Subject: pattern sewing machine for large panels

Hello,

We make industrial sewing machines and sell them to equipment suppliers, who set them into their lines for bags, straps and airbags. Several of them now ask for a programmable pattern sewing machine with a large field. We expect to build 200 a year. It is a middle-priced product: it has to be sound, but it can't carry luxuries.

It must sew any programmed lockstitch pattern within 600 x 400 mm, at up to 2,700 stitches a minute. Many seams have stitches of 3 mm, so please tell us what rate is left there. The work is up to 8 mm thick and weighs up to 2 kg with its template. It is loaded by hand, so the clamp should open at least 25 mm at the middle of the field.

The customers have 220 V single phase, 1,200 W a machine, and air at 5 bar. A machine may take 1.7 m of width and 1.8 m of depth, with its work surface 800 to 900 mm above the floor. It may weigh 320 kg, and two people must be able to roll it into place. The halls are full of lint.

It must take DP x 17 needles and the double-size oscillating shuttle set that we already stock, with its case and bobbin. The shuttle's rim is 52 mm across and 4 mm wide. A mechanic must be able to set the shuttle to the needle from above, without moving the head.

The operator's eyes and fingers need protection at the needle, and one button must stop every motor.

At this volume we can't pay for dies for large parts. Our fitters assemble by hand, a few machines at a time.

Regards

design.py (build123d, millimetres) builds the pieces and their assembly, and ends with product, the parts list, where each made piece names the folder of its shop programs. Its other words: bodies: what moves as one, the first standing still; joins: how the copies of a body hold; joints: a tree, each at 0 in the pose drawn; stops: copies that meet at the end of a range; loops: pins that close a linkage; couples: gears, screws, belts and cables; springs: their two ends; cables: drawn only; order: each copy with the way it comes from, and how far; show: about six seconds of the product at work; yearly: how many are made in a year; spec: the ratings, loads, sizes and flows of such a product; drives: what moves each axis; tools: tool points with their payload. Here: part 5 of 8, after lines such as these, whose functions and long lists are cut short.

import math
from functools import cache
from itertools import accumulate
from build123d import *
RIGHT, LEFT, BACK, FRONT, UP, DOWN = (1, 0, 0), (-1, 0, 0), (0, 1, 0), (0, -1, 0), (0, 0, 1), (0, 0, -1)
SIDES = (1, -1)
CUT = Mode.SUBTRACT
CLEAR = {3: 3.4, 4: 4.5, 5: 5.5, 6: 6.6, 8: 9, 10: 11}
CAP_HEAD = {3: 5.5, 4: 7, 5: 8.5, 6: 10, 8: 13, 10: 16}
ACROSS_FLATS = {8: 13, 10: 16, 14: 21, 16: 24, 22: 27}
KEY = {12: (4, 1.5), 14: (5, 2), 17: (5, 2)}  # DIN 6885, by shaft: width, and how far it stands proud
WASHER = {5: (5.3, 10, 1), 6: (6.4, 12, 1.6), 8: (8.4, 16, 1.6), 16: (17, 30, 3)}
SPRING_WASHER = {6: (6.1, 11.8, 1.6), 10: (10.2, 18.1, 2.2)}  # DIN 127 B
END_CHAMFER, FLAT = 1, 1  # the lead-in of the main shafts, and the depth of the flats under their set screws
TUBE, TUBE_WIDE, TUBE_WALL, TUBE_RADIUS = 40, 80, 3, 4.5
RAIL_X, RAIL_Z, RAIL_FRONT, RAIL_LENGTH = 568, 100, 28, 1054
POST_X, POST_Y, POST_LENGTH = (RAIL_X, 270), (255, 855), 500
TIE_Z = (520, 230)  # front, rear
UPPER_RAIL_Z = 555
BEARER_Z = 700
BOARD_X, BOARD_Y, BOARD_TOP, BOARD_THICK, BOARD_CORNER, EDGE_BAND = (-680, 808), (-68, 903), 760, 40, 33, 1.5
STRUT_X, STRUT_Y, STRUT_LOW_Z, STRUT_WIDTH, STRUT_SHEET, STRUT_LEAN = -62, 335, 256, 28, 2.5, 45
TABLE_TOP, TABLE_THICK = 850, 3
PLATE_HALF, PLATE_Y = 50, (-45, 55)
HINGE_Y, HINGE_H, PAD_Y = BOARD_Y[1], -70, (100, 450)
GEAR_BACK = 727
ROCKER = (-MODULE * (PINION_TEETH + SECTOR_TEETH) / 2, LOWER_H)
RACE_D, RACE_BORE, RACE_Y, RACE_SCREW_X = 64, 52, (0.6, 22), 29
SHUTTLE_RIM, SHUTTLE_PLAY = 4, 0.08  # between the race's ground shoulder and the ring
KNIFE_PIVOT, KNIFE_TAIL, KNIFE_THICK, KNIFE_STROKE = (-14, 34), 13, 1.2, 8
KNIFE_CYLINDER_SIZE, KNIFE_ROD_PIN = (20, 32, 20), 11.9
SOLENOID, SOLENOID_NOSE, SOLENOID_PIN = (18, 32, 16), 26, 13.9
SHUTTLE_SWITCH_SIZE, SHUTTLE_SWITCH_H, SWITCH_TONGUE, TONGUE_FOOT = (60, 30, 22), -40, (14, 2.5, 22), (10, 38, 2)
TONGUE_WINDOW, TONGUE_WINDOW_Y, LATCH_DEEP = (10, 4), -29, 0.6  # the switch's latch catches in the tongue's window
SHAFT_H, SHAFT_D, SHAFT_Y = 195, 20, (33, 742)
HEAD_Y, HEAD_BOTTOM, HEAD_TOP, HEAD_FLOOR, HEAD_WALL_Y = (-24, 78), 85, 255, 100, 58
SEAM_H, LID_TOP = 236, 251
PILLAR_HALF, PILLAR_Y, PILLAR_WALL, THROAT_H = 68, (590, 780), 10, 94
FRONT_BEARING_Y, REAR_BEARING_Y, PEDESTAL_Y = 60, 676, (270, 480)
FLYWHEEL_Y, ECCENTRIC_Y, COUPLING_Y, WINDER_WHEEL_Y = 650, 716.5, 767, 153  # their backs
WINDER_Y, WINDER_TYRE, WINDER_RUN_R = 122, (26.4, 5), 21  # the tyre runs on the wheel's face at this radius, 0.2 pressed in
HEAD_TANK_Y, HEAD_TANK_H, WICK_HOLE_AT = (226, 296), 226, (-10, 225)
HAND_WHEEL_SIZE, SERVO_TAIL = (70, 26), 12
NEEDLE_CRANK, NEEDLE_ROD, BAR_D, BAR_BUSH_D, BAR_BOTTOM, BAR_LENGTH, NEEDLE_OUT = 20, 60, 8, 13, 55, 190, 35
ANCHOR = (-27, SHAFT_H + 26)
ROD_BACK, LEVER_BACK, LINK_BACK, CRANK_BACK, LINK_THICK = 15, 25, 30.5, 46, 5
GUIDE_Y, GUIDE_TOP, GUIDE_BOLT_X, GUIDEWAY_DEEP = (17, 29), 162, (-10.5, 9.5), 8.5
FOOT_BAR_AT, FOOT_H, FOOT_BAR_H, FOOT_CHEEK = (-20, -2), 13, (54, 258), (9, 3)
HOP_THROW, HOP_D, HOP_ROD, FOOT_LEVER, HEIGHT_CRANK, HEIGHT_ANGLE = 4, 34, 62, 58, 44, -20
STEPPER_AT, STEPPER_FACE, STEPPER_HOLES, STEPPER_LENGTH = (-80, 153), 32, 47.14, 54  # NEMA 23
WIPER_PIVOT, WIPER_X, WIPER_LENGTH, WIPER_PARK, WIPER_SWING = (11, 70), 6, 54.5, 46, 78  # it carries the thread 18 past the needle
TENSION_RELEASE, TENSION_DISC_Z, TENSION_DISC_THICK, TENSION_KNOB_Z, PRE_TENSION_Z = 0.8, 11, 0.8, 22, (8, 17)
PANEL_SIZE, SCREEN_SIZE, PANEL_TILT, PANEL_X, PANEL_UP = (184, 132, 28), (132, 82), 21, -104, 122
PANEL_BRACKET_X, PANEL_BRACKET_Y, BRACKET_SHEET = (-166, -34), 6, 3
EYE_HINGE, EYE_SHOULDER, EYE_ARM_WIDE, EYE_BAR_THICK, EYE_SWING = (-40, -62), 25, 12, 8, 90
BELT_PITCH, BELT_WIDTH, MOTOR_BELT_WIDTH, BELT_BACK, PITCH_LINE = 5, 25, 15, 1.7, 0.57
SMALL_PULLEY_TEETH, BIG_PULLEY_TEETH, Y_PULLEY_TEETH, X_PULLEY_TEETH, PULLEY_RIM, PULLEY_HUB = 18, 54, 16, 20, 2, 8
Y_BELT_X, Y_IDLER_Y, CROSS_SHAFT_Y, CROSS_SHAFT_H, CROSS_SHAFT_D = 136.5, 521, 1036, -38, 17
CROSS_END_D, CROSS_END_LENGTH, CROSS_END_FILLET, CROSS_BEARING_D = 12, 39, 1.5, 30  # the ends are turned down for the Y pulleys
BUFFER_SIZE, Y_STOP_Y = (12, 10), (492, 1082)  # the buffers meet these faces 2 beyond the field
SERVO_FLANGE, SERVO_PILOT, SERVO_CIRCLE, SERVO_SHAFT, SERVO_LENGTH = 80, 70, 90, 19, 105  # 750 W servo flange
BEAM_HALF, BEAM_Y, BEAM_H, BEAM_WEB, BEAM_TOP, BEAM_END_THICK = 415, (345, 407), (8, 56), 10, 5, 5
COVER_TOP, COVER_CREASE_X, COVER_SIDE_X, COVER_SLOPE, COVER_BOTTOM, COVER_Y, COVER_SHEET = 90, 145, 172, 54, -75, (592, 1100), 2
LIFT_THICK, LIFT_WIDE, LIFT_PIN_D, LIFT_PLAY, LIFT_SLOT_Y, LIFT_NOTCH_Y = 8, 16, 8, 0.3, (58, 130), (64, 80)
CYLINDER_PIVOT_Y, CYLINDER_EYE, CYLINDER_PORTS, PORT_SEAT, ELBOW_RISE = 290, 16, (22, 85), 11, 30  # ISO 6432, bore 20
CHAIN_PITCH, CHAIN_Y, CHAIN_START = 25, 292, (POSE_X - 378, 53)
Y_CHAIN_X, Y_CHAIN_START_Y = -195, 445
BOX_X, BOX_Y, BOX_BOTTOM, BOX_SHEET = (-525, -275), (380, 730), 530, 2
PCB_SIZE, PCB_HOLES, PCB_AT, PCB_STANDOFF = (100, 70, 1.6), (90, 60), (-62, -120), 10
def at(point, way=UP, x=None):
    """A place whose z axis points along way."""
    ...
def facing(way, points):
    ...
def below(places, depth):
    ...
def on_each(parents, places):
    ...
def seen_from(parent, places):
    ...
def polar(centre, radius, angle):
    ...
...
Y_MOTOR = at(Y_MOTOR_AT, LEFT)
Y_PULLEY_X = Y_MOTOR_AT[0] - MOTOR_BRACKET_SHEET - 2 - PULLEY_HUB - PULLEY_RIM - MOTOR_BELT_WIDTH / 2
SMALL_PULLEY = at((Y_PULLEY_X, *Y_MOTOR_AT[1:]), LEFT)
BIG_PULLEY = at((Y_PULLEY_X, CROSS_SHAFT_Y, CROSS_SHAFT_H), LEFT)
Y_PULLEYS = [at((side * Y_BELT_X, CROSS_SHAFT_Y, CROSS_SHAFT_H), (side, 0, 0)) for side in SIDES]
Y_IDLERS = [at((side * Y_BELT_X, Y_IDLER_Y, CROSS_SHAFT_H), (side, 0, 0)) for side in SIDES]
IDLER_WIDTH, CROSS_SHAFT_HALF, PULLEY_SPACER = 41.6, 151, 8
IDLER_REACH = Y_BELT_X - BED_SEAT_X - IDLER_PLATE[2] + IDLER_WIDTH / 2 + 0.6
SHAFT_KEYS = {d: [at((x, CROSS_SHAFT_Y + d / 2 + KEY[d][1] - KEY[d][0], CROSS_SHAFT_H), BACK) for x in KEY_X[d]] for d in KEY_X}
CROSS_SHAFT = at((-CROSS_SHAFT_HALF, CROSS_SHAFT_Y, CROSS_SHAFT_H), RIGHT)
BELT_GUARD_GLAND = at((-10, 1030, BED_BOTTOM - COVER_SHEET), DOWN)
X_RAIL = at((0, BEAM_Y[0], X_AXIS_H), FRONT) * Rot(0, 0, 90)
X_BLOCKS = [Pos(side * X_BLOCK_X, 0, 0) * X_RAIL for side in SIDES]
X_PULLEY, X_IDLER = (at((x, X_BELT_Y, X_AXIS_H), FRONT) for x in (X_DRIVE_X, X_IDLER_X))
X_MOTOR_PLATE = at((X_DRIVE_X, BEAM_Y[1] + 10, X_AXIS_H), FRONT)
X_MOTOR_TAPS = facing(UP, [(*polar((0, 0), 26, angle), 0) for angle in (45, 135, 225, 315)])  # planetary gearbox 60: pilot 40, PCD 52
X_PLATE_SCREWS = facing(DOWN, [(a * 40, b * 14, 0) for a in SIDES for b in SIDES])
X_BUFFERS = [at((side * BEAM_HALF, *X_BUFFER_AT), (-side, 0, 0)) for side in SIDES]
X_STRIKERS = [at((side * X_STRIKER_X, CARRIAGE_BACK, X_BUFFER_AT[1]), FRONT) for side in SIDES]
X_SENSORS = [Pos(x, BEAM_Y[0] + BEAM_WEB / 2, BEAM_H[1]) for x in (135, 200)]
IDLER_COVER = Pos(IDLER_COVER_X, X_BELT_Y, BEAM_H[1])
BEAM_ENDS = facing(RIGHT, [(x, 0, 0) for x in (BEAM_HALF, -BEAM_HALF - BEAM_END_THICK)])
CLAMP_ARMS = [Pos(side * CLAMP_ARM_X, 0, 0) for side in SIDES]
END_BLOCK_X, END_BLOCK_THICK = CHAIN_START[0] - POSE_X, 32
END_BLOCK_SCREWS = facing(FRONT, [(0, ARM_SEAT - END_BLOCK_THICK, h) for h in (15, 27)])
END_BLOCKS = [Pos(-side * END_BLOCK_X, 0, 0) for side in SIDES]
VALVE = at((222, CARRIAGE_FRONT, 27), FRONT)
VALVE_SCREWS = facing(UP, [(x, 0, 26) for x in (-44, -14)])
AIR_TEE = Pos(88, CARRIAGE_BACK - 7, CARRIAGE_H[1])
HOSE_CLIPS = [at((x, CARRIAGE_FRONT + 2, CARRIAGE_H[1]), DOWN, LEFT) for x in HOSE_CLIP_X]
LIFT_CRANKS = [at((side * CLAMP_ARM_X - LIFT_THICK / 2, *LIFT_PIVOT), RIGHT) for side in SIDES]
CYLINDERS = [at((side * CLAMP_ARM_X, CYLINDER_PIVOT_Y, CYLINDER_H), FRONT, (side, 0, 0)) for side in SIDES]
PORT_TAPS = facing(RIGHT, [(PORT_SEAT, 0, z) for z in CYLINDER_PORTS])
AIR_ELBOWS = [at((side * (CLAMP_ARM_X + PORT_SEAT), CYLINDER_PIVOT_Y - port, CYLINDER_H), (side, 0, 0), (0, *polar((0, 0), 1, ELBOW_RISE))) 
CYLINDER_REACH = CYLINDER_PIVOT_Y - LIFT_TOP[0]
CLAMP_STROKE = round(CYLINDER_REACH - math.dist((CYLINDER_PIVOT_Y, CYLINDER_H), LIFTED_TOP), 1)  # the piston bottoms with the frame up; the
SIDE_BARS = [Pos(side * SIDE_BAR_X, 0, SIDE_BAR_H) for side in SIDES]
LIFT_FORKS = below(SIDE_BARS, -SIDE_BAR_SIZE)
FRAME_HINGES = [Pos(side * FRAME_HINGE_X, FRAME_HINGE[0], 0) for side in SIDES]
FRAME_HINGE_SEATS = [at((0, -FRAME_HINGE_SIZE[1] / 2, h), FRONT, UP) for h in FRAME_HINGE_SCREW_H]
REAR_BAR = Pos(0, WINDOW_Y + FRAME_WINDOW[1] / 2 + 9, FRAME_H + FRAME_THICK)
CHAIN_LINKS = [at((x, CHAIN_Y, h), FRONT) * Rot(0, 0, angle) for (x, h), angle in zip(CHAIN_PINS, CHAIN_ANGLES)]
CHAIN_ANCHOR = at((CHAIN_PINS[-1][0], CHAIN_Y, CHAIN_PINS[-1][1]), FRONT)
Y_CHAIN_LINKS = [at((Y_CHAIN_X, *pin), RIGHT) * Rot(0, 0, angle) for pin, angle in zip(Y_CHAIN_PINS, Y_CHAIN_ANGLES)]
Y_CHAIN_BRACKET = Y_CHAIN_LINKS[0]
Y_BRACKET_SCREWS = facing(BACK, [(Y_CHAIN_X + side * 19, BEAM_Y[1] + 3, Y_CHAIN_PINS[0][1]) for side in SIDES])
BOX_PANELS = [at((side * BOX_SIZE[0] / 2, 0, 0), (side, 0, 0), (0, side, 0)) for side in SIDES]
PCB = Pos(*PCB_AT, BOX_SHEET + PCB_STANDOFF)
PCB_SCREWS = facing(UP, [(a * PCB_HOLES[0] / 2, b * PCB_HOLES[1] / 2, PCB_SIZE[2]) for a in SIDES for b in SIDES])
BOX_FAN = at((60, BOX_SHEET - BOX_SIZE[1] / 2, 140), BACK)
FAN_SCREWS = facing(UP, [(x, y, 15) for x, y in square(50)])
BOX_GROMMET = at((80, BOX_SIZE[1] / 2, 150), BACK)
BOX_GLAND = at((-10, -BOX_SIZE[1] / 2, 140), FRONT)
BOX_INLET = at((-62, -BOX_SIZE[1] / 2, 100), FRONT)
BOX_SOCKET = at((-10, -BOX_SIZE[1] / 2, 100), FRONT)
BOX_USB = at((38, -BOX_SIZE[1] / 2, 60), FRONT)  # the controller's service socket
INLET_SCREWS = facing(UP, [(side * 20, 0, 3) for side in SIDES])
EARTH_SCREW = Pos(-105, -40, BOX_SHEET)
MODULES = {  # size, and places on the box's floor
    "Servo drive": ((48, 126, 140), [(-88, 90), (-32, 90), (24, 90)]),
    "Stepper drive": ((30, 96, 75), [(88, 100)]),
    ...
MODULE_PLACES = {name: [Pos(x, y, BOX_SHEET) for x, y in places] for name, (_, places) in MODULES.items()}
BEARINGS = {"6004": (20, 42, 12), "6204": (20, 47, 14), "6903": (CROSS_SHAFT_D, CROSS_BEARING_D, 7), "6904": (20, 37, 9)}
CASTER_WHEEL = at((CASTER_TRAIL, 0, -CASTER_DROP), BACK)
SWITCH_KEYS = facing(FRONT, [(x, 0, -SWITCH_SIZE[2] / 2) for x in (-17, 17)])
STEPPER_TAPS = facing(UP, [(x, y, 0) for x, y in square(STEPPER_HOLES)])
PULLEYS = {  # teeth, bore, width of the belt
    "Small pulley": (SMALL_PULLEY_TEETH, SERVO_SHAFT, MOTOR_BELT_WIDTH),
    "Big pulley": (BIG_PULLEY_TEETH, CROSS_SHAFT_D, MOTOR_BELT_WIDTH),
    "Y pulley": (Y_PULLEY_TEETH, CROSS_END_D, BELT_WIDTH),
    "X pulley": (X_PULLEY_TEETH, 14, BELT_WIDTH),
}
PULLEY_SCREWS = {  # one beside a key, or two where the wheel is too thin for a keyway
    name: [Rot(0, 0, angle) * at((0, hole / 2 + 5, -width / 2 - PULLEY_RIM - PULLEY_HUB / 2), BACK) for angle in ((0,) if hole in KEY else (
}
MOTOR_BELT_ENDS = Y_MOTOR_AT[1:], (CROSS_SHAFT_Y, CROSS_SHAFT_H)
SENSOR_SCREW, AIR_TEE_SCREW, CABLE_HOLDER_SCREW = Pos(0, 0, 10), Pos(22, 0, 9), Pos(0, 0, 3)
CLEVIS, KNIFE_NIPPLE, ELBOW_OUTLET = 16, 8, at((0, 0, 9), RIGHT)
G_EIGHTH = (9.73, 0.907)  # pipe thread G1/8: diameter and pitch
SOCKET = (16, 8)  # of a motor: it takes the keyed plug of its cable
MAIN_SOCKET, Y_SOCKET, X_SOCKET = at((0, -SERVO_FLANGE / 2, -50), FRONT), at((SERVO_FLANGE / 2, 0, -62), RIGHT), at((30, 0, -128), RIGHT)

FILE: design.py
def make_shuttle_switch():
    (length, high, thick), (wide, thin, reach) = SHUTTLE_SWITCH_SIZE, SWITCH_TONGUE
    with BuildPart() as switch:
        block((0, length), both(high / 2), (0, thick))
        block((0, reach - 4), both(wide / 2), around(thick / 2, thin), CUT)
        face, (across, length) = (thick + thin) / 2, TONGUE_WINDOW
        block(around(TONGUE_WINDOW_Y - SHUTTLE_SWITCH.position.Y, length - 0.2), both(across / 2 - 0.1), (face - LATCH_DEEP, face + 0.5))  # the latch
        bore(CLEAR[4], thick, SHUTTLE_SWITCH_SCREWS)
    return switch.part


def make_switch_tongue():
    (wide, thin, reach), (across, high, thick) = SWITCH_TONGUE, TONGUE_FOOT
    with BuildPart() as tongue:
        block(both(across / 2), both(high / 2), (0, thick))
        block(both(thin / 2), both(wide / 2), (thick, thick + reach))
        block(both(thin), both(TONGUE_WINDOW[0] / 2), around(TONGUE_WINDOW_Y - PLATE_Y[0], TONGUE_WINDOW[1]), CUT)
        bore(CLEAR[4], thick, SWITCH_TONGUE_HOLES)
    return tongue.part


def make_servo(socket, tail=0):
    half = SERVO_FLANGE / 2
    with BuildPart() as servo:
        extrude(pad(both(half), both(half), 4), -8)
        boss(SERVO_PILOT, 3)
        with BuildSketch(level(-8)):
            RegularPolygon(half, 8, major_radius=False, rotation=22.5)
        extrude(amount=32 - SERVO_LENGTH)
        boss(68, 24, [Pos(0, 0, -SERVO_LENGTH)])  # the encoder
        boss(*SOCKET, [socket])
        bore(6, 8, SERVO_SCREWS)
        bore(SERVO_SHAFT + 0.1, 63, [Pos(0, 0, 3)])
        if tail:
            bore(tail + 0.1, SERVO_LENGTH, [Pos()])
    return servo.part


def make_servo_rotor(tail=0):
    end = PILLAR_Y[1] - HAND_WHEEL.position.Y - HAND_WHEEL_SIZE[1]
    with BuildPart() as rotor:
        turned((0, -59.9), (SERVO_SHAFT, -59.9), (SERVO_SHAFT, 34), (SERVO_SHAFT - 2, 35), (0, 35))
        block(both(SERVO_SHAFT / 2), (SERVO_SHAFT / 2 - FLAT, SERVO_SHAFT / 2), (6, 35), CUT)
        if tail:
            turned((0, end), (tail - 1, end), (tail, end + 0.5), (tail, 0), (0, 0))
            block(both(tail / 2), (tail / 2 - FLAT, tail / 2), (end, end + HAND_WHEEL_SIZE[1]), CUT)
    return rotor.part


def make_geared_servo():
    with BuildPart() as servo:
        turned((0, -52), (60, -52), (60, 0), (40, 0), (40, 3), (0, 3))
        extrude(pad(both(30), both(30), 5, level(-50)), -96)
        boss(54, 22, [Pos(0, 0, -168)])  # the encoder
        boss(*SOCKET, [X_SOCKET])
        bore(5, 12, X_MOTOR_TAPS)
        bore(14.1, 43, [Pos(0, 0, 3)])
    return servo.part


def make_gearbox_shaft():
    with BuildPart() as shaft:
        turned((0, -39.9), (14, -39.9), (14, 39), (12, 40), (0, 40))
        block((0, 7 + KEY[14][1]), both(KEY[14][0] / 2), (16, 38))
    return shaft.part


def make_stepper():
    with BuildPart() as stepper:
        extrude(pad(both(28.2), both(28.2), 4), -STEPPER_LENGTH)
        block(both(8), (-34, -28), (-44, -34))  # its socket
        boss(38.1, 1.6)
        bore(4, 9, STEPPER_TAPS)
        bore(8.1, 31.6, [Pos(0, 0, 1.6)])
    return stepper.part


def make_stepper_rotor():
    with BuildPart() as rotor:
        turned((0, -29.9), (8, -29.9), (8, 20.5), (7, 21), (0, 21))
        with Locations(Rot(0, 0, -HEIGHT_ANGLE) * Pos(FLAT / 2 - 4, 0, 6)):  # the flat
            Box(2, 8, 15, align=(Align.MAX, Align.CENTER, Align.MIN), mode=CUT)
    return rotor.part


def make_coupling():
    with BuildPart() as coupling:
        turned((SERVO_SHAFT, 0), (40, 0), (40, 19), (36, 19), (36, 31), (40, 31), (40, 50), (SHAFT_D, 50), (SHAFT_D, 24), (SERVO_SHAFT, 24))
        bore(6, 13, below(COUPLING_TAPS, -1))
    return coupling.part


def toothed(teeth, hole, width):
    """The wheel of an HTD 5M pulley, between its flanges; a big one has none."""
    tips, half = 2 * (pitch_radius(teeth) - PITCH_LINE), width / 2 + PULLEY_RIM
    flange = tips + (6 if teeth < BIG_PULLEY_TEETH else -5)
    with BuildPart() as wheel:
        turned((hole, -half), (flange, -half), (flange, 1.5 - half), (tips, 1.5 - half), (tips, half - 1.5), (flange, half - 1.5), (flange, half), (hole, half))
        bore(3.2, 2 * half - 3, [Pos(*polar((0, 0), tips / 2 - 0.5, 360 * (k + 0.5) / teeth), half - 1.5) for k in range(teeth)])
    return wheel.part


def make_pulley(name):
    teeth, hole, width = PULLEYS[name]
    face = -width / 2 - PULLEY_RIM
    with BuildPart() as pulley:
        add(toothed(teeth, hole, width))
        turned((hole, face), (max(hole + 10, 24), face), (max(hole + 10, 24), face - PULLEY_HUB), (hole, face - PULLEY_HUB))
        bore(5, 9, below(PULLEY_SCREWS[name], -2))
        if hole in KEY:
            block((0, hole / 2 + KEY[hole][1] + 0.3), both(KEY[hole][0] / 2), (face - PULLEY_HUB, -face), CUT)
    return pulley.part


def make_idler(teeth):
    with BuildPart() as idler:
        add(toothed(teeth, 12.05, BELT_WIDTH))
        turned((12.05, -IDLER_WIDTH / 2), (17, -IDLER_WIDTH / 2), (17, IDLER_WIDTH / 2), (12.05, IDLER_WIDTH / 2))
    return idler.part


def make_belt(span, width, near_teeth, far_teeth=None):
    near, far = (pitch_radius(teeth) - PITCH_LINE for teeth in (near_teeth, far_teeth or near_teeth))
    wrap = 90 + math.degrees(math.asin((far - near) / span))
    with BuildPart() as belt:  # its teeth are left out
        for grown, mode in ((BELT_BACK, Mode.ADD), (0, CUT)):
            small, large = [polar((0, 0), near + grown, side * wrap) for side in SIDES], [polar((span, 0), far + grown, side * wrap) for side in SIDES]
            with BuildSketch():
                with BuildLine():
                    ThreePointArc(small[0], (-near - grown, 0), small[1])
                    Line(small[1], large[1])
                    ThreePointArc(large[1], (span + far + grown, 0), large[0])
                    Line(large[0], small[0])
                make_face()
            extrude(amount=width / 2, both=True, mode=mode)
    return belt.part


def rail_section(wide, high, play=0.0):
    half = wide / 2 + play
    return mirrored((half, 0), (half, 0.3 * high), (half - 2, 0.42 * high), (half - 2, 0.6 * high), (half, 0.72 * high), (half, high + play))


def make_rail(guideway, length, size, screws):
    wide, high = guideway[:2]
    with BuildPart() as rail:
        extrude(outline(*rail_section(wide, high), plane=across_y(length / 2)), length, dir=FRONT)
        counterbore(size, high, high, screws)
    return rail.part


def make_rail_block(guideway, size, depth, taps):
    wide, high, outer, length = guideway
    with BuildPart() as runner:
        block(both(outer / 2), both(length / 2 - 11), (4.5, taps[0].position.Z))
        block(both(outer / 2 - 0.5), both(length / 2), (4.5, taps[0].position.Z - 1))
        extrude(outline(*rail_section(wide, high, 0.05), plane=across_y(length / 2)), length, dir=FRONT, mode=CUT)
        bore(size, depth, taps)
    return runner.part


def make_buffer():
    d, high = BUFFER_SIZE
    with BuildPart() as buffer:
        turned((0, -8), (4, -8), (4, 0), (d, 0), (d, high - 1), (d - 2, high), (0, high))
    return buffer.part


def make_home_sensor():
    with BuildPart() as sensor:
        extrude(pad(both(9), (-18, 8), 2), 10)
        bore(CLEAR[4], 10, [SENSOR_SCREW])
    return sensor.part


def make_cylinder():
    floor = 70 - CLAMP_STROKE - 0.1
    with BuildPart() as cylinder:  # ISO 6432, bore 20
        turned((0, 12), (21, 12), (25, 14), (25, 32), (21.5, 32), (21.5, 75), (25, 75), (25, 96), (22, 96), (22, 115), (20, 116), (8.1, 116), (8.1, floor), (0, floor))
        extrude(pad(both(9), (-8, 16), 4, across_x(-CYLINDER_EYE / 2)), CYLINDER_EYE, dir=RIGHT)
        bore(LIFT_PIN_D + 0.05, CYLINDER_EYE, [at((CYLINDER_EYE / 2, 0, 0), RIGHT)])
        bore(15, 3, below(PORT_TAPS, -3))
        bore(G_EIGHTH[0], 6, PORT_TAPS)
    return cylinder.part


def make_piston_rod():
    half, pin = CLEVIS / 2, CYLINDER_REACH
    with BuildPart() as rod:  # with a clevis ISO 8140, M8, and its lock nut
        boss(8, pin - 90, [Pos(0, 0, 70)])
        extrude(hexagon(ACROSS_FLATS[8], pin - 36), 4)
        boss(14, 12, [Pos(0, 0, pin - 32)])
        extrude(pad(both(half), (pin - 21, pin + 10), 3, across_x(-half)), CLEVIS, dir=RIGHT)
        block(both(LIFT_THICK / 2 + 0.15), both(half), around(pin, 32), CUT)
        bore(LIFT_PIN_D + 0.05, CLEVIS, [at((half, 0, pin), RIGHT)])
    return rod.part


def make_air_elbow():
    with BuildPart() as elbow:
        turned((0, -5), (G_EIGHTH[0], -5), (G_EIGHTH[0], 0), (11, 0), (11, 14.5, 3), (0, 14.5))
        extrude(hexagon(12), 3)
        boss(9.5, 14, [ELBOW_OUTLET])
    return elbow.part


def make_valve():
    with BuildPart() as valve:
        block((-58, 0), both(11), (0, 26))
        boss(10, 11, facing(BACK, [(x, 11, 13) for x in (-52, -36, -22)]))
        bore(CLEAR[4], 26, VALVE_SCREWS)
    return valve.part


def make_valve_coil():
    with BuildPart() as coil:
        extrude(pad((0, 44), both(11), 3), 28)
        boss(14, 10, [at((44, 0, 14), RIGHT)])
    return coil.part


def make_air_tee():
    with BuildPart() as tee:
        extrude(pad((-18, 16), both(7), 3), 18)
        block((14, 28), both(5), (0, 9))
        bore(CLEAR[4], 9, [AIR_TEE_SCREW])
    return tee.part


def chain_plates(x, inside, outside, reach):
    """Both side plates of a chain link: round at x, square at reach."""
    for y in (inside, -outside):
        boss(20, outside - inside, [Pos(x, 0, y)])
        block((x, reach), both(10), (y, y + outside - inside))


def make_chain_link():
    with BuildPart() as part:
        chain_plates(0, 13, 15, 14.5)
        chain_plates(CHAIN_PITCH, 10.7, 12.7, 10.5)
        for side in SIDES:
            block((10.5, 14.5), both(10), (side * 12, side * 14))
            block((10.5, 14.5), (side * 8, side * 10), both(13))
            boss(6, 3, [at((CHAIN_PITCH, 0, side * 12), (0, 0, side))])
        bore(6.4, 30, [Pos(0, 0, 15)])
    return part.part


def make_chain_bracket():
    h = CHAIN_START[1]
    with BuildPart() as bracket:
        block(both(12.5), (ARM_SEAT - END_BLOCK_THICK, ARM_SEAT), (9, 33))
        block((-4, 10), around(CHAIN_Y, 25.4), (33, h))
        boss(20, 25.4, [at((0, CHAIN_Y - 12.7, h), BACK)])
        boss(6, 30, [at((0, CHAIN_Y - 15, h), BACK)])
        bore(CLEAR[4], END_BLOCK_THICK, END_BLOCK_SCREWS)
    return bracket.part


def make_y_chain_bracket():
    foot = BEAM_Y[1] - Y_CHAIN_START_Y
    with BuildPart() as bracket:
        chain_plates(0, 10.7, 12.7, foot)
        block((foot, foot + 3), both(10), both(24))
        for side in SIDES:
            boss(6, 3, [at((0, 0, side * 12), (0, 0, side))])
        bore(CLEAR[4], 3, seen_from(Y_CHAIN_BRACKET, Y_BRACKET_SCREWS))
    return bracket.part


def make_chain_anchor():
    with BuildPart() as anchor:
        chain_plates(0, 13, 15, 40)
        block((13, 40), (-ANCHOR_RISE, 3 - ANCHOR_RISE), both(15))
        bore(6.4, 30, [Pos(0, 0, 15)])
        bore(CLEAR[4], 3, ANCHOR_HOLES)
    return anchor.part


def make_tensioner():
    seat = TENSION_DISC_Z - TENSION_DISC_THICK
    with BuildPart() as tensioner:  # a solenoid in its barrel pushes the outer disc off the thread
        turned((0, -24), (13.5, -24), (13.5, -12), (16, -12), (16, 0), (20, 0), (20, 6, 0.8), (9, 6), (9, seat), (6, seat), (6, TENSION_KNOB_Z + 10), (0, TENSION_KNOB_Z + 10))
    return tensioner.part


def make_check_spring():
    with BuildPart() as spring:  # it takes up the slack as the take-up falls
        wire(0.7, Rot(0, 0, 130) * at((4.85, -0.5, 7), BACK, LEFT), [(0.5, 0, 300, 4.85), (16, 90, 90, 1.5), (3, 0, 90, 1.5), (5, 0, 0, 0)])
    return spring.part


def make_tension_disc():
    thick = TENSION_DISC_THICK
    with BuildPart() as disc:  # dished, so that the thread slips in between the pair
        turned((6.06, 0), (15, 0), (22, 2), (21.2, 2 + thick), (14.6, thick), (6.06, thick))
    return disc.part


def make_conical_spring(thick, large, small, length):
    rise = length - thick
    with BuildPart() as spring:
        with BuildLine() as coil:
            Helix(rise / 4, rise, large / 2, center=(0, 0, thick / 2), cone_angle=-math.degrees(math.atan((large - small) / 2 / rise)))
        with BuildSketch(Plane(coil.line @ 0, z_dir=coil.line % 0)):
            Circle(thick / 2)
        sweep(is_frenet=True)
    return spring.part


def make_knob(d, high, stud, deep):
    with BuildPart() as knob:
        turned((stud, 0), (d - 2, 0), (d - 2, 1.5), (d, 2.5), (d, high, 1.5), (0, high), (0, deep), (stud, deep))
        bore(d / 8, high - 3, [Pos(*polar((0, 0), 0.52 * d, angle), high) for angle in range(0, 360, 30)])
    return knob.part


def make_pre_tensioner():
    seat, nut = PRE_TENSION_Z
    with BuildPart() as tensioner:  # the stud, with its two dished discs
        discs = (10, seat - 3), (15, seat - 4), (15, seat - 3.3), (10, seat - 1.5), (15, seat + 0.3), (15, seat + 1), (11, seat)
        turned((0, -7), (5, -7), (5, 0), (9, 0), (9, seat - 3), *discs, (4, seat), (4, nut + 6), (0, nut + 6))
    return tensioner.part


def make_shoulder_screw():
    with BuildPart() as screw:  # ISO 7379
        turned((0, -9.5), (4, -9.5), (5, -9), (5, -1), (3.9, -1), (3.9, 0), (6, 0), (6, EYE_SHOULDER), (10, EYE_SHOULDER), (10, EYE_SHOULDER + 4.5, 0.5), (0, EYE_SHOULDER + 4.5))
        extrude(hexagon(3, EYE_SHOULDER + 4.5), -2.5, mode=CUT)
    return screw.part


def make_winder():
    with BuildPart() as winder:  # set to wind; a full bobbin trips the lever, which swings the tyre off the wheel
        extrude(pad(both(24), both(16), 5), 3)
        boss(14, -WINDER_DROP - WINDER_TYRE[1] / 2 - 1, [Pos(0, 0, WINDER_DROP + WINDER_TYRE[1] / 2 + 1)])
        extrude(pad((-5, 9), (12.5, 15.5), 1), 17)
        bore(6.06, 3 - WINDER_DROP, [Pos(0, 0, 3)])
        bore(CLEAR[3], 3, WINDER_SCREWS)
    return winder.part


def make_winder_spindle():
    low = WINDER_DROP - WINDER_TYRE[1] / 2
    with BuildPart() as spindle:  # it takes the bobbin's bore
        turned((0, low), (6, low), (6, 3.1), (14, 3.1), (14, 5), (6.5, 5), (6.5, 19), (5, 21), (0, 21))
    return spindle.part


def make_winder_tyre():
    d, half = WINDER_TYRE[0], WINDER_TYRE[1] / 2
    with BuildPart() as tyre:
        turned((6, -half), (d - 2, -half), (d, 1 - half), (d, half - 1), (d - 2, half), (6, half))
    return tyre.part


def make_head_tank():
    top = LID_TOP - LID_WALL
    with BuildPart() as tank:
        extrude(pad(both(20), HEAD_TANK_Y, 4, level(HEAD_TANK_H)), top - HEAD_TANK_H)
        bore(4, 9, below(HEAD_TANK_SCREWS, LID_WALL))
        bore(8, 12, below([HEAD_FILLER], LID_WALL))
    return tank.part


def make_thread_sensor():
    with BuildPart() as sensor:
        turned((0, -8), (6, -8), (6, 0), (16, 0), (16, 9), (8, 10), (8, 13), (14, 14), (14, 16), (0, 17))
    return sensor.part


def make_plug():
    with BuildPart() as plug:
        turned((0, -4), (7.6, -4), (8.8, -3), (8.8, 0), (12, 0), (12, 1.2), (8, 2), (0, 2.2))
    return plug.part


def make_oil_tank():
    spout = seen_from(OIL_GAUGE, [OIL_FILLER])[0].position
    with BuildPart() as tank:
        extrude(pad((-16, 22), (-22, 28), 4, level(-PILLAR_WALL)), -28)
        bore(22, 18, [Pos(0, 0, -PILLAR_WALL)])
        boss(8, spout.Y - 36, [at((spout.X, 28, spout.Z), BACK)])
    return tank.part


def make_oil_gauge():
    with BuildPart() as gauge:  # it draws the tank against the pillar's wall
        turned((0, -24), (22, -24), (22, 0), (32, 0), (32, 3), (29, 4), (22, 4), (22, 2), (0, 3))
    return gauge.part


def make_stop_button():
    with BuildPart() as button:
        turned((0, -32), (21, -32), (21, -14), (22, -14), (22, 0), (28, 0), (28, 4), (18, 4), (18, 9), (30, 9), (30, 14), (22, 18), (0, 19))
    return button.part


def make_panel():
    (wide, high, thick), (x, y) = PANEL_SIZE, SCREEN_SIZE
    with BuildPart() as panel:
        extrude(outline(*mirrored((0, -high / 2 - 5, 600), (wide / 2, -high / 2 + 3, 12), (wide / 2, high / 2 - 3, 12), (0, high / 2 + 2, 900))), thick)
        fillet(panel.faces().sort_by(Axis.Z)[-1].edges(), 6)
        block(both(x / 2), both(y / 2), (thick - 3, thick), CUT)
        bore(4, 8, below(PANEL_SCREWS, BRACKET_SHEET))
    return panel.part


def make_screen():
    with BuildPart() as screen:
        block(both(SCREEN_SIZE[0] / 2), both(SCREEN_SIZE[1] / 2), (PANEL_SIZE[2] - 3, PANEL_SIZE[2] - 1.5))
    return screen.part


def make_module(name):
    wide, deep, high = MODULES[name][0]
    with BuildPart() as module:
        block(both(wide / 2), both(deep / 2), (0, high - 10))
        block(both(wide / 2), both(deep / 2 + 10), (0, 2))
        block(both(7), both(deep / 2 - 6), (high - 10, high))  # its terminals
        bore(CLEAR[4], 2, [Pos(0, side * (deep / 2 + 5), 2) for side in SIDES])
    return module.part


def make_controller():
    nose = seen_from(MODULE_PLACES["Controller"][0], below([BOX_USB], BOX_SHEET + 0.5))[0]
    with BuildPart() as controller:
        add(make_module("Controller"))
        extrude(nose * pad(both(7.5), both(6), 1), -26)
        extrude(nose * pad(both(6.25), both(2.5), 0.5), -9, mode=CUT)  # USB A
    return controller.part


def make_spacer(size, length, stud, hole):
    with BuildPart() as spacer:
        extrude(hexagon(CAP_HEAD[size]), length)
        boss(size, stud, [Pos(0, 0, -stud)])
        bore(size, hole, [Pos(0, 0, length)])
    return spacer.part


def make_head_terminal():
    with BuildPart() as terminal:
        extrude(pad(both(18), both(9), 2), 13)
        counterbore(5, 9, 4, [Pos(0, 0, 4)])
    return terminal.part


def make_earth_lug():
    with BuildPart() as lug:
        with BuildSketch():
            Circle(4.5)
            Rectangle(4, 14, align=(Align.CENTER, Align.MAX))
            Circle(2.15, mode=CUT)
        extrude(amount=1.5)
    return lug.part


def make_fan():
    with BuildPart() as fan:
        extrude(pad(both(30), both(30), 4), 15)
        bore(57, 15, [Pos(0, 0, 15)])
        boss(26, 15)
        for angle in range(0, 360, 90):
            extrude(sector(12, 29, angle, 8), 2)
        bore(CLEAR[4], 15, FAN_SCREWS)
    return fan.part


def make_grommet():
    with BuildPart() as grommet:
        turned((36, -5), (45.6, -5), (45.6, -BOX_SHEET), (44, -BOX_SHEET), (44, 0), (50, 0), (50, 3), (36, 3))
    return grommet.part


def make_mains_inlet():
    with BuildPart() as inlet:  # IEC 60320 C14
        extrude(pad(both(25), both(11.5), 6), 3)
        extrude(pad(both(13.7), both(9.7), 2), -24)
        extrude(pad(both(12), both(8), 2, level(3)), -17, mode=CUT)
        bore(CLEAR[3], 3, INLET_SCREWS)
    return inlet.part


def make_pedal_socket():
    with BuildPart() as socket:
        turned((0, -15), (12, -15), (12, -11), (16, -11), (16, 0), (19, 0), (19, 2), (16, 2), (16, 8), (12, 8), (12, 1), (0, 1))
    return socket.part


def make_gland():
    with BuildPart() as gland:
        turned((0, -8), (16, -8), (16, 0), (15.2, 3.5), (15.2, 5.5), (21.2, 5.5), (21.2, 19), (15.2, 25), (0, 25))
        extrude(hexagon(19), 3.5)
        bore(9, 33, [Pos(0, 0, 25)])
    return gland.part


# ---------------------------------------------------------------- where every copy stands


def up(*places):
    """From the needle hole."""
    return [TOP * place for place in places]


def carried(*places):
    """From the middle of the X carriage."""
    return [CARRIAGE * place for place in places]


def boxed(*places):
    return [BOX * place for place in places]


def radial(parents, radius, z):
    """For a set screw whose top face lies so far out on each parent's y axis."""
    return on_each(parents, [at((0, radius, z), BACK)])


def clinched(places, sheet):
    """For nuts on the far side of a sheet."""
    return on_each(places, [at((0, 0, -sheet), DOWN)])


def outward(x, point):
    """For a pin on each side of the clamp, which starts so far from the middle."""
    return carried(*[at((side * x, *point), (side, 0, 0)) for side in SIDES])


FOOT_WASHERS = on_each(FEET, [at((0, 0, RAIL_Z - TUBE / 2 - 0.5), DOWN)])
SPRUNG = Pos(*FOOT_BAR_AT)
SHUTTLE = upright(LOWER, RACE_Y[0] + SHUTTLE_RIM + SHUTTLE_PLAY / 2)
KNIFE_SLEEVE = Pos(*KNIFE_PIVOT, KNIFE_H - WAVE_GAP)
WIPER_SLEEVE = at((WIPER_X + KNIFE_THICK + 0.15, *WIPER_PIVOT), LEFT)
BAR_CLAMP = upright(BAR_PIN, 24.5)
ANCHOR_WASHER = upright(ANCHOR, LINK_BACK - LINK_THICK - 0.1)
FOOT_BRACKET = SPRUNG * Pos(0, 0, FOOT_PIN[1])
HEIGHT_CRANK_AT = at((STEPPER_AT[0], STEPPER_FACE + 3.5, STEPPER_AT[1]), BACK) * Rot(0, 0, -HEIGHT_ANGLE)
IDLER_WASHERS = below(IDLER_SEATS, -IDLER_REACH)
STRUT_BOLT = at((STRUT_X + STRUT_WIDTH / 2, STRUT_Y, STRUT_LOW_Z), RIGHT)
BOARD_NUT_SEATS = facing(DOWN, [(place.position.X, place.position.Y, BEARER_Z - TUBE / 2) for place in BOARD_BOLTS])
FRAME_HINGE_WASHERS = carried(*on_each(FRAME_HINGES, FRAME_HINGE_SEATS))
Y_JAWS = up(*on_each(SADDLES, [Y_JAW]))
SENSORS = up(Y_SENSOR, *X_SENSORS, FOOT_SENSOR)
TAKE_UP_SEATS = up(*Y_MOTOR_SCREWS, *on_each(IDLER_PLATES, IDLER_PLATE_BOLTS))
X_PLATE_SEATS = up(*on_each([X_MOTOR_PLATE], X_PLATE_SCREWS))
EARTH_LUGS = [BOX * EARTH_SCREW, STAND_EARTH, TOP * BED_EARTH]
GLANDS = [BOX * BOX_GLAND, TOP * BELT_GUARD_GLAND]

PLACES = {
    # stand, board and table
    "Side rail": SIDE_RAILS,
    "Cross rail": facing(RIGHT, [(TUBE / 2 - RAIL_X, y, RAIL_Z) for y in POST_Y]),
    "Tie bar": facing(RIGHT, [(TUBE / 2 - POST_X[1], y, z) for y, z in zip(POST_Y, TIE_Z)]),
    "Upper rail": facing(BACK, [(side * RAIL_X, POST_Y[0] + TUBE_WIDE / 2, UPPER_RAIL_Z) for side in SIDES]),
    "Post": POSTS,
    "Rail cap": RAIL_CAPS,
    "Foot bush": below(FEET, TUBE / 2 + 0.5 - RAIL_Z),
    "Caster plate": CASTER_PLATES,
    "Riser": on_each(POSTS, [RISER_IN_POST]),
    "Riser washer": on_each(POSTS, POST_BOLTS),
    "Bearer": BEARERS,
    "Foot base": FEET,
    "Foot stud": FEET,
    "Caster fork": CASTERS[::3],
    "Brake caster fork": CASTERS[1:3],
    "Caster wheel": on_each(CASTERS[::3], [CASTER_WHEEL]),
    "Brake caster wheel": on_each(CASTERS[1:3], [CASTER_WHEEL]),
    "Caster washer": on_each(CASTERS, CASTER_SCREWS),
    "Board": [BOARD],
    "Edge band": [BOARD],
    "Bed pad": [Pos(0, y, BOARD_TOP) for y in PAD_Y],
    "Hinge block": HINGE_BLOCKS,
    "Bearer sleeve": below(BOARD_NUT_SEATS, TUBE),
    "Strut bracket": STRUT_BRACKETS,
    "Gas spring": [Pos(STRUT_X, STRUT_Y, STRUT_LOW_Z)],
    "Switch": [SWITCH],
    "Off key": [SWITCH * SWITCH_KEYS[0]],
    "On key": [SWITCH * SWITCH_KEYS[1]],
    "Regulator": [REGULATOR],
    "Knife valve": [KNIFE_VALVE],
    "Cable clip": CABLE_CLIPS,
    "Table": [TOP],
    "Table side tube": TABLE_SIDE_TUBES,
    "Table front tube": [TABLE_FRONT_TUBE],
    "Outrigger": OUTRIGGERS,
    "Table post": TABLE_POSTS,
    # bed, shuttle and trimmer
    "Bed": [TOP],
    "Hanger": up(*HANGERS),
    "Gear bracket": up(GEAR_BRACKET),
    "Lower bush": up(*LOWER_BUSHES),
    "Lower shaft": up(LOWER_SHAFT),
    "Lower collar": up(*LOWER_COLLARS),
    "Pinion": up(PINION),
    "Sector": up(upright(ROCKER, GEAR_BACK, ROCKER_ANGLE)),
    "Rocker bearing": up(*ROCKER_BEARINGS),
    "Pinion bearing": up(PINION_BEARING),

    "Big end bearing": up(upright(ECCENTRIC_CENTRE, ECCENTRIC_Y)),
    "Small end bearing": up(upright(ROCKER_PIN, ECCENTRIC_Y)),
    "Rod pin": up(upright(ROCKER_PIN, GEAR_BACK)),
    "Crank rod": up(upright(ECCENTRIC_CENTRE, ECCENTRIC_Y, heading(ECCENTRIC_CENTRE, ROCKER_PIN))),
    "Race": up(RACE),
    "Race ring": up(upright(LOWER, RACE_Y[0])),
    "Driver": up(DRIVER),
    "Shuttle": up(SHUTTLE),
    "Bobbin case": up(SHUTTLE),
    "Bobbin": up(SHUTTLE),
    "Needle plate": [TOP],
    "Needle hole guide": [TOP],
    "Fixed knife": up(Pos(0, 0, -TABLE_THICK - 1)),
    "Moving knife": up(Pos(*KNIFE_PIVOT, KNIFE_H)),
    "Knife sleeve": up(KNIFE_SLEEVE),
    "Knife cylinder": up(KNIFE_CYLINDER),
    "Knife rod": up(KNIFE_CYLINDER * Pos(0, 0, KNIFE_CYLINDER_SIZE[2] / 2)),
    "Shuttle cover": [TOP],
    "Shuttle switch": up(SHUTTLE_SWITCH),
    "Switch tongue": up(SWITCH_TONGUE_AT),
    # arm and upper shaft
    "Arm": [TOP],
    "Lid": [TOP],
    "Pedestal": up(*PEDESTALS),
    "Front bearing": up(upright(SHAFT, FRONT_BEARING_Y + 12)),
    "Front inner ring": up(upright(SHAFT, FRONT_BEARING_Y + 12)),
    "Middle bearing": up(*[upright(SHAFT, y + 3) for y in PEDESTAL_Y]),
    "Middle inner ring": up(*[upright(SHAFT, y + 3) for y in PEDESTAL_Y]),
    "Rear bearing": up(upright(SHAFT, REAR_BEARING_Y + 14)),
    "Rear inner ring": up(upright(SHAFT, REAR_BEARING_Y + 14)),
    "Upper shaft": up(upright(SHAFT, SHAFT_Y[1])),
    "Shaft collar": up(SHAFT_COLLAR),
    "Flywheel": up(FLYWHEEL),
    "Winder wheel": up(WINDER_WHEEL),
    "Hand wheel": up(HAND_WHEEL),
    "Eccentric": up(ECCENTRIC),
    "Coupling": up(COUPLING),
    "Servo": up(MAIN_MOTOR),
    "Servo rotor": up(MAIN_MOTOR),
    # needle, take-up, middle foot and wiper
    "Crank": up(CRANK),
    "Crank spacer": up(upright(SHAFT, FRONT_BEARING_Y)),
    "Crank pin": up(upright(TAKE_UP_PIN, 43)),
    "Needle rod": up(upright(NEEDLE_PIN, ROD_BACK, -90)),
    "Take-up": up(upright(TAKE_UP_PIN, LEVER_BACK, heading(TAKE_UP_PIN, TAKE_UP_KNEE))),
    "Needle rod bearing": up(upright(NEEDLE_PIN, ROD_BACK)),
    "Take-up bearing": up(upright(TAKE_UP_PIN, LEVER_BACK - LINK_THICK + TAKE_UP_HUB)),
    "Anchor link": up(upright(ANCHOR, LINK_BACK, heading(ANCHOR, TAKE_UP_KNEE))),
    "Anchor stud": up(ANCHOR_SEAT),
    "Bar clamp": up(BAR_CLAMP),
    "Slide block": up(upright(BAR_PIN, 25)),
    "Bar guide": up(upright((0, HEAD_FLOOR), GUIDE_Y[1])),
    "Needle bar": up(Pos(0, 0, BAR_BOTTOM)),
    "Needle": up(Pos(0, 0, BAR_BOTTOM)),
    "Bar thread guide": up(Pos(0, 0, BAR_BOTTOM)),
    "Bar bush": up(Pos(0, 0, HEAD_FLOOR - 20), SPRUNG * Pos(0, 0, HEAD_FLOOR - 20)),
    "Top bush": up(Pos(0, 0, HEAD_TOP - 70)),
    "Foot bar": up(SPRUNG * Pos(0, 0, FOOT_BAR_H[0])),
    "Foot bracket": up(FOOT_BRACKET),
    "Foot spring": up(SPRUNG * Pos(0, 0, FOOT_SPRING_H[0])),
    "Foot adjuster": up(SPRUNG * Pos(0, 0, FOOT_SPRING_H[1])),
    "Foot": [TOP],
    "Finger guard": [TOP],
    "Foot lever": up(upright(FULCRUM, CRANK_BACK, heading(FULCRUM, HOP_PIN))),
    "Hop rod": up(upright(HOP_CENTRE, CRANK_BACK + 7.8, heading(HOP_CENTRE, HOP_PIN))),
    "Height crank": up(HEIGHT_CRANK_AT),
    "Stepper bracket": [TOP],
    "Stepper": up(STEPPER),
    "Stepper rotor": up(STEPPER),
    "Wiper": up(WIPER),
    "Wiper post": up(WIPER_POST),
    "Wiper sleeve": up(WIPER_SLEEVE),
    "Solenoid": up(WIPER_SOLENOID),
    "Plunger": up(WIPER_SOLENOID * Pos(0, 0, SOLENOID[2] / 2) * Rot(0, 90, 0)),
    # covers and fittings of the head
    "Face plate": [TOP],
    "Side cover": [TOP],
    "Motor cover": [TOP],
    "Head terminal": up(HEAD_TERMINAL),
    "Cover spacer": up(*COVER_SPACERS),
    "Take-up guard": [TOP],
    "Panel bracket": [TOP],
    "Panel": up(PANEL),
    "Screen": up(PANEL),
    "Eye guard": [TOP],
    "Eye bracket": [TOP],
    "Eye arm": [TOP],
    "Eye clamp": [TOP],
    "Shoulder screw": up(EYE_PIVOT),
    "Thread pin": up(THREAD_PIN),
    "Guide pin": up(*ARM_GUIDES),
    "Thread hook": up(*HEAD_GUIDES),
    "Guide plate": up(*on_each([*GUIDE_PLATE_SCREWS, CHIN_GUIDE_SCREW], [Pos(2, 0, -1.5)])),
    "Tensioner": up(TENSIONER),
    "Check spring": up(TENSIONER),
    "Tension spring": up(TENSIONER * Pos(0, 0, TENSION_DISC_Z + TENSION_DISC_THICK)),
    "Tension knob": up(TENSIONER * Pos(0, 0, TENSION_KNOB_Z)),
    "Tension disc": up(TENSIONER * at((0, 0, TENSION_DISC_Z), UP)),
    "Inner tension disc": up(TENSIONER * at((0, 0, TENSION_DISC_Z), DOWN)),
    "Pre-tensioner": up(PRE_TENSIONER, *WINDER_TENSIONERS),
    "Pre-tension spring": up(*below([PRE_TENSIONER, *WINDER_TENSIONERS], -PRE_TENSION_Z[0])),
    "Pre-tension nut": up(PRE_TENSIONER * Pos(0, 0, PRE_TENSION_Z[1])),
    "Winder tension nut": up(WINDER_TENSIONERS[0] * Pos(0, 0, PRE_TENSION_Z[1])),
    "Pre-tension knob": up(WINDER_TENSIONERS[1] * Pos(0, 0, PRE_TENSION_Z[1])),
    "Winder": up(WINDER),
    "Winder spindle": up(WINDER),
    "Winder tyre": up(WINDER * Pos(0, 0, WINDER_DROP)),
    "Head oil tank": [TOP],
    "Thread sensor": up(THREAD_SENSOR),
    "Plug": up(*TOP_PLUGS, SIDE_PLUG, FACE_PLUG, OIL_FILLER, HEAD_FILLER),
    "Oil tank": up(OIL_GAUGE),
    "Oil gauge": up(OIL_GAUGE),
    "Cable holder": up(CABLE_HOLDER),
    "Stop button": up(STOP_BUTTON),
    "Button nut": up(STOP_BUTTON * Pos(0, 0, -10.5)),
    # Y feed
    "Y rail": up(*Y_RAILS),
    "Y block": up(*Y_BLOCKS),
    "Motor bracket": [TOP],
    "Y servo": up(Y_MOTOR),
    "Y servo rotor": up(Y_MOTOR),
    "Small pulley": up(SMALL_PULLEY),
    "Big pulley": up(BIG_PULLEY),
    "Motor belt": up(at((Y_PULLEY_X, *MOTOR_BELT_ENDS[0]), RIGHT) * Rot(0, 0, heading(*MOTOR_BELT_ENDS))),
    "Cross shaft": up(CROSS_SHAFT),
    "Key": up(*SHAFT_KEYS[CROSS_END_D]),
    "Big key": up(*SHAFT_KEYS[CROSS_SHAFT_D]),
    "Cross bearing": up(*CROSS_SHAFT_SEATS),
    "Cross inner ring": up(*CROSS_SHAFT_SEATS),
    "Pulley spacer": up(*below(CROSS_SHAFT_SEATS, -BEARINGS["6903"][2])),
    "Y pulley": up(*Y_PULLEYS),
    "Idler pin": up(X_IDLER * Pos(0, 0, -30)),
    "Idler plate": up(*IDLER_PLATES),
    "Idler stud": up(*IDLER_SEATS),
    "Idler": up(*Y_IDLERS),
    "Y belt": up(*[at(place.position, RIGHT) for place in Y_IDLERS]),
    "Saddle": up(*SADDLES),
    "Y striker": up(*Y_STRIKERS),
    "Stop block": up(*STOP_BLOCKS),
    "Y clamp": up(*SADDLES),
    "Y jaw": Y_JAWS,
    "Y bar": up(*Y_BARS),
    "Cross plate": up(*CROSS_PLATES),
    "Buffer": up(*Y_BUFFERS, *X_BUFFERS),
    "Home sensor": SENSORS,
    "Standoff": up(*STANDOFF_SEATS),
    "Right cover": [TOP],
    "Left cover": [TOP],
    "Cover top": [TOP],
    "Belt guard": [TOP],
    # X feed and clamp
    "Beam": [TOP],
    "Beam end": up(*BEAM_ENDS),
    "Idler cover": up(IDLER_COVER),
    "X rail": up(X_RAIL),
    "X block": carried(*X_BLOCKS),
    "X motor plate": up(X_MOTOR_PLATE),
    "Geared servo": up(X_MOTOR_PLATE),
    "Gearbox shaft": up(X_MOTOR_PLATE),
    "X pulley": up(X_PULLEY),
    "X idler": up(X_IDLER),
    "X belt": up(X_PULLEY),
    "Carriage": [CARRIAGE],
    "Tongue": [CARRIAGE],
    "X striker": carried(*X_STRIKERS),
    "X jaw": carried(X_JAW),
    "Sensor flag": [CARRIAGE],
    "End block": carried(END_BLOCKS[0]),
    "Valve": carried(VALVE),
    "Valve coil": carried(VALVE),
    "Air tee": carried(AIR_TEE),
    "Hose clip": carried(*HOSE_CLIPS),
    "Feed plate": [CARRIAGE],
    "Right clamp arm": carried(CLAMP_ARMS[0]),
    "Left clamp arm": carried(CLAMP_ARMS[1]),
    "Lift crank": carried(*LIFT_CRANKS),
    "Lift fork": carried(*LIFT_FORKS),
    "Frame hinge": carried(*FRAME_HINGES),
    "Air elbow": carried(*AIR_ELBOWS),
    "Cylinder": carried(*CYLINDERS),
    "Piston rod": carried(*CYLINDERS),
    "Frame": [CARRIAGE],
    "Side bar": carried(*SIDE_BARS),
    "Rear bar": carried(REAR_BAR),
    "Chain bracket": carried(END_BLOCKS[1]),
    "Y chain bracket": up(Y_CHAIN_BRACKET),
    "Chain link": up(*CHAIN_LINKS, *Y_CHAIN_LINKS),
    "Chain anchor": up(CHAIN_ANCHOR, Y_CHAIN_ANCHOR),
    "Chain holder": [TOP],
    # control box
    "Box tray": [BOX],
    "Box panel": boxed(*BOX_PANELS),
    "Output board": boxed(PCB),
    "Earth lug": EARTH_LUGS,
    "Board spacer": boxed(*below(on_each([PCB], PCB_SCREWS), PCB_SIZE[2] + PCB_STANDOFF)),
    "Fan": boxed(BOX_FAN),
    "Grommet": boxed(BOX_GROMMET),
    "Gland": GLANDS,
    "Pedal socket": boxed(BOX_SOCKET),
    "Mains inlet": boxed(BOX_INLET),
    **{name: boxed(*places) for name, places in MODULE_PLACES.items()},
}
PULLEY_SEATS = [screw for name in PULLEYS for screw in on_each(PLACES[name], PULLEY_SCREWS[name])]

FASTENERS = {  # those in the head, the feed and the clamp go in with medium threadlocker
    "Riser bolt": ("ISO4017 M10x16", below(PLACES["Riser washer"], -SPRING_WASHER[10][2])),
    "Foot washer": ("ISO7089 M16", FOOT_WASHERS),
    "Foot nut": ("ISO4032 M16", below(FOOT_WASHERS, -WASHER[16][2])),
    "Caster screw": ("ISO7380 M6x12", below(PLACES["Caster washer"], -SPRING_WASHER[6][2])),
    "Board washer": ("ISO7089 M8", BOARD_BOLTS + BOARD_NUT_SEATS + TABLE_POST_BOLTS),
    "Board bolt": ("ISO4017 M8x100", below(BOARD_BOLTS, -WASHER[8][2])),
    "Board nut": ("ISO4032 M8", below(BOARD_NUT_SEATS, -WASHER[8][2])),
    "Table post bolt": ("ISO4017 M8x60", below(TABLE_POST_BOLTS, -WASHER[8][2])),
    "Hinge screw": ("WOOD 5x60", on_each(HINGE_BLOCKS, HINGE_SCREWS)),
    "Wood screw": ("TAPPING 4.8x22", WOOD_SCREWS),
    "Strut bolt": ("ISO4017 M8x40", [STRUT_BOLT]),
    "Strut nut": ("ISO4032 M8", [at((STRUT_X - STRUT_WIDTH / 2, STRUT_Y, STRUT_LOW_Z), LEFT)]),
    "Strut screw": ("ISO4762 M8x30", up(*below([STRUT_SEAT], -18))),
    "Table screw": ("ISO10642 M4x10", up(*TABLE_SIDE_SCREWS, *TABLE_FRONT_SCREWS, *TABLE_BED_SCREWS)),
    "Hinge pin": ("ISO2338 10x30", up(*HINGE_PINS)),
    "Hanger bolt": ("ISO4762 M6x35", up(*LOWER_BOLTS)),
    "Hanger dowel": ("ISO2338 6x20", up(*below(LOWER_DOWELS, 9))),
    "Lower collar screw": ("ISO4026 M5x6", up(*radial(LOWER_COLLARS, 12, 5))),
    "Pinion pin": ("ISO2338 4x18", up(*below([PINION * PINION_PIN], 9))),
    "Driver pin": ("ISO2338 4x20", up(*below([DRIVER * DRIVER_PIN], 10))),
    "Race screw": ("ISO4762 M3x30", up(*RACE_SCREWS)),
    "Plate screw": ("ISO10642 M4x10", up(*PLATE_SCREWS)),
    "Shuttle cover pin": ("ISO2338 5x20", up(*below(SHUTTLE_COVER_PINS, 14))),
    "Shuttle switch screw": ("ISO4762 M4x30", up(*on_each([SHUTTLE_SWITCH], SHUTTLE_SWITCH_SCREWS))),
    "Switch tongue screw": ("ISO7380 M4x6", up(*SWITCH_TONGUE_SCREWS)),
    "Switch tongue nut": ("CLINCH M4", up(*clinched(SWITCH_TONGUE_SCREWS, TONGUE_FOOT[2] + COVER_SHEET))),
    "Fixed knife screw": ("ISO7380 M3x4", up(*FIXED_KNIFE_SCREWS)),
    "Knife washer": ("DIN137 M6", up(KNIFE_SLEEVE)),
    "Knife screw": ("ISO7380 M3x8", up(KNIFE_SLEEVE * at((0, 0, -KNIFE_SLEEVE_HEAD), DOWN))),
    "Knife cylinder screw": ("ISO4762 M3x8", on_each(PLACES["Knife cylinder"], KNIFE_CYLINDER_SCREWS)),
    "Solenoid screw": ("ISO4762 M3x8", on_each(PLACES["Solenoid"], SOLENOID_SCREWS)),
    "Arm dowel": ("ISO2338 8x24", up(*below(ARM_DOWELS, 12))),
    "Arm bolt": ("ISO4762 M10x40", up(*ARM_BOLTS)),
    "Pedestal bolt": ("ISO4762 M5x55", up(*on_each(PEDESTALS, PEDESTAL_BOLTS))),
    "Shaft screw": ("ISO4026 M6x8", up(*HUB_SCREWS, *on_each([ECCENTRIC], ECCENTRIC_SET_SCREWS))),
    "Coupling screw": ("ISO4026 M6x10", up(*COUPLING_SCREWS)),
    "Hand wheel screw": ("ISO4026 M5x8", up(HAND_WHEEL * HAND_WHEEL_SCREW)),
    "Main motor screw": ("ISO4762 M5x20", up(*on_each([MAIN_MOTOR], SERVO_SCREWS))),
    "Crank screw": ("ISO4026 M6x8", up(*on_each([CRANK], CRANK_SET_SCREWS))),
    "Crank pin screw": ("ISO4026 M4x5", up(CRANK * CRANK_PIN_SET_SCREW * Pos(0, 0, CRANK_PIN_FLAT - 4))),
    "Knee pin": ("ISO2338 5x10", up(upright(TAKE_UP_KNEE, LINK_BACK - 0.3))),
    "Anchor washer": ("ISO7089 M5", up(ANCHOR_WASHER)),
    "Anchor screw": ("ISO4762 M5x45", up(ANCHOR_WASHER * Pos(0, 0, WASHER[5][2]))),
    "Bar screw": ("ISO4026 M5x5", up(BAR_CLAMP * Pos(0, 0, 33.5))),
    "Guide bolt": ("ISO4762 M4x20", up(*GUIDE_BOLTS)),
    "Needle screw": ("ISO4026 M3x4", up(at((BAR_D / 2 + 1, 0, BAR_BOTTOM + 4.5), RIGHT))),
    "Foot screw": ("ISO4762 M4x10", up(FOOT_SCREW)),
    "Foot bracket screw": ("ISO4026 M4x4", up(FOOT_BRACKET * at((0, -8, 0), FRONT))),
    "Adjuster nut": ("ISO4035 M14", up(SPRUNG * Pos(0, 0, HEAD_TOP) * Rot(0, 0, 30))),
    "Foot pin": ("ISO2338 4x14", up(upright(FOOT_PIN, CRANK_BACK - 0.2))),
    "Fulcrum pin": ("ISO2338 5x10", up(upright(FULCRUM, CRANK_BACK - 0.2))),
    "Hop pin": ("ISO2338 5x12", up(upright(HOP_PIN, CRANK_BACK + 7.4))),
    "Height screw": ("ISO4026 M4x5", up(HEIGHT_CRANK_AT * at((FLAT / 2 - 9, 0, 8.5), LEFT))),
    "Stepper screw": ("ISO10642 M4x10", up(*STEPPER_SCREWS)),
    "Stepper bracket screw": ("ISO4762 M4x10", up(*STEPPER_BRACKET_SCREWS)),
    "Wiper screw": ("ISO7380 M3x10", up(WIPER_SLEEVE * at((0, 0, -1.2), DOWN))),
    "Wiper post screw": ("ISO4762 M4x35", up(WIPER_POST * WIPER_POST_SCREW)),
    "Lid screw": ("ISO4762 M4x16", up(*LID_SCREWS)),
    "Winder screw": ("ISO7380 M3x8", up(*on_each([WINDER], WINDER_SCREWS))),
    "Head tank screw": ("ISO7380 M4x12", up(*HEAD_TANK_SCREWS)),
    "Face screw": ("ISO4762 M4x25", up(*FACE_SCREWS)),
    "Side cover screw": ("ISO4762 M4x12", up(*SIDE_COVER_SCREWS)),
    "Motor cover screw": ("ISO4762 M4x10", up(*MOTOR_COVER_SCREWS)),
    "Guard screw": ("ISO7380 M3x12", up(*TAKE_UP_GUARD_SCREWS)),
    "Panel bracket screw": ("ISO4762 M4x10", up(*PANEL_BRACKET_SCREWS)),
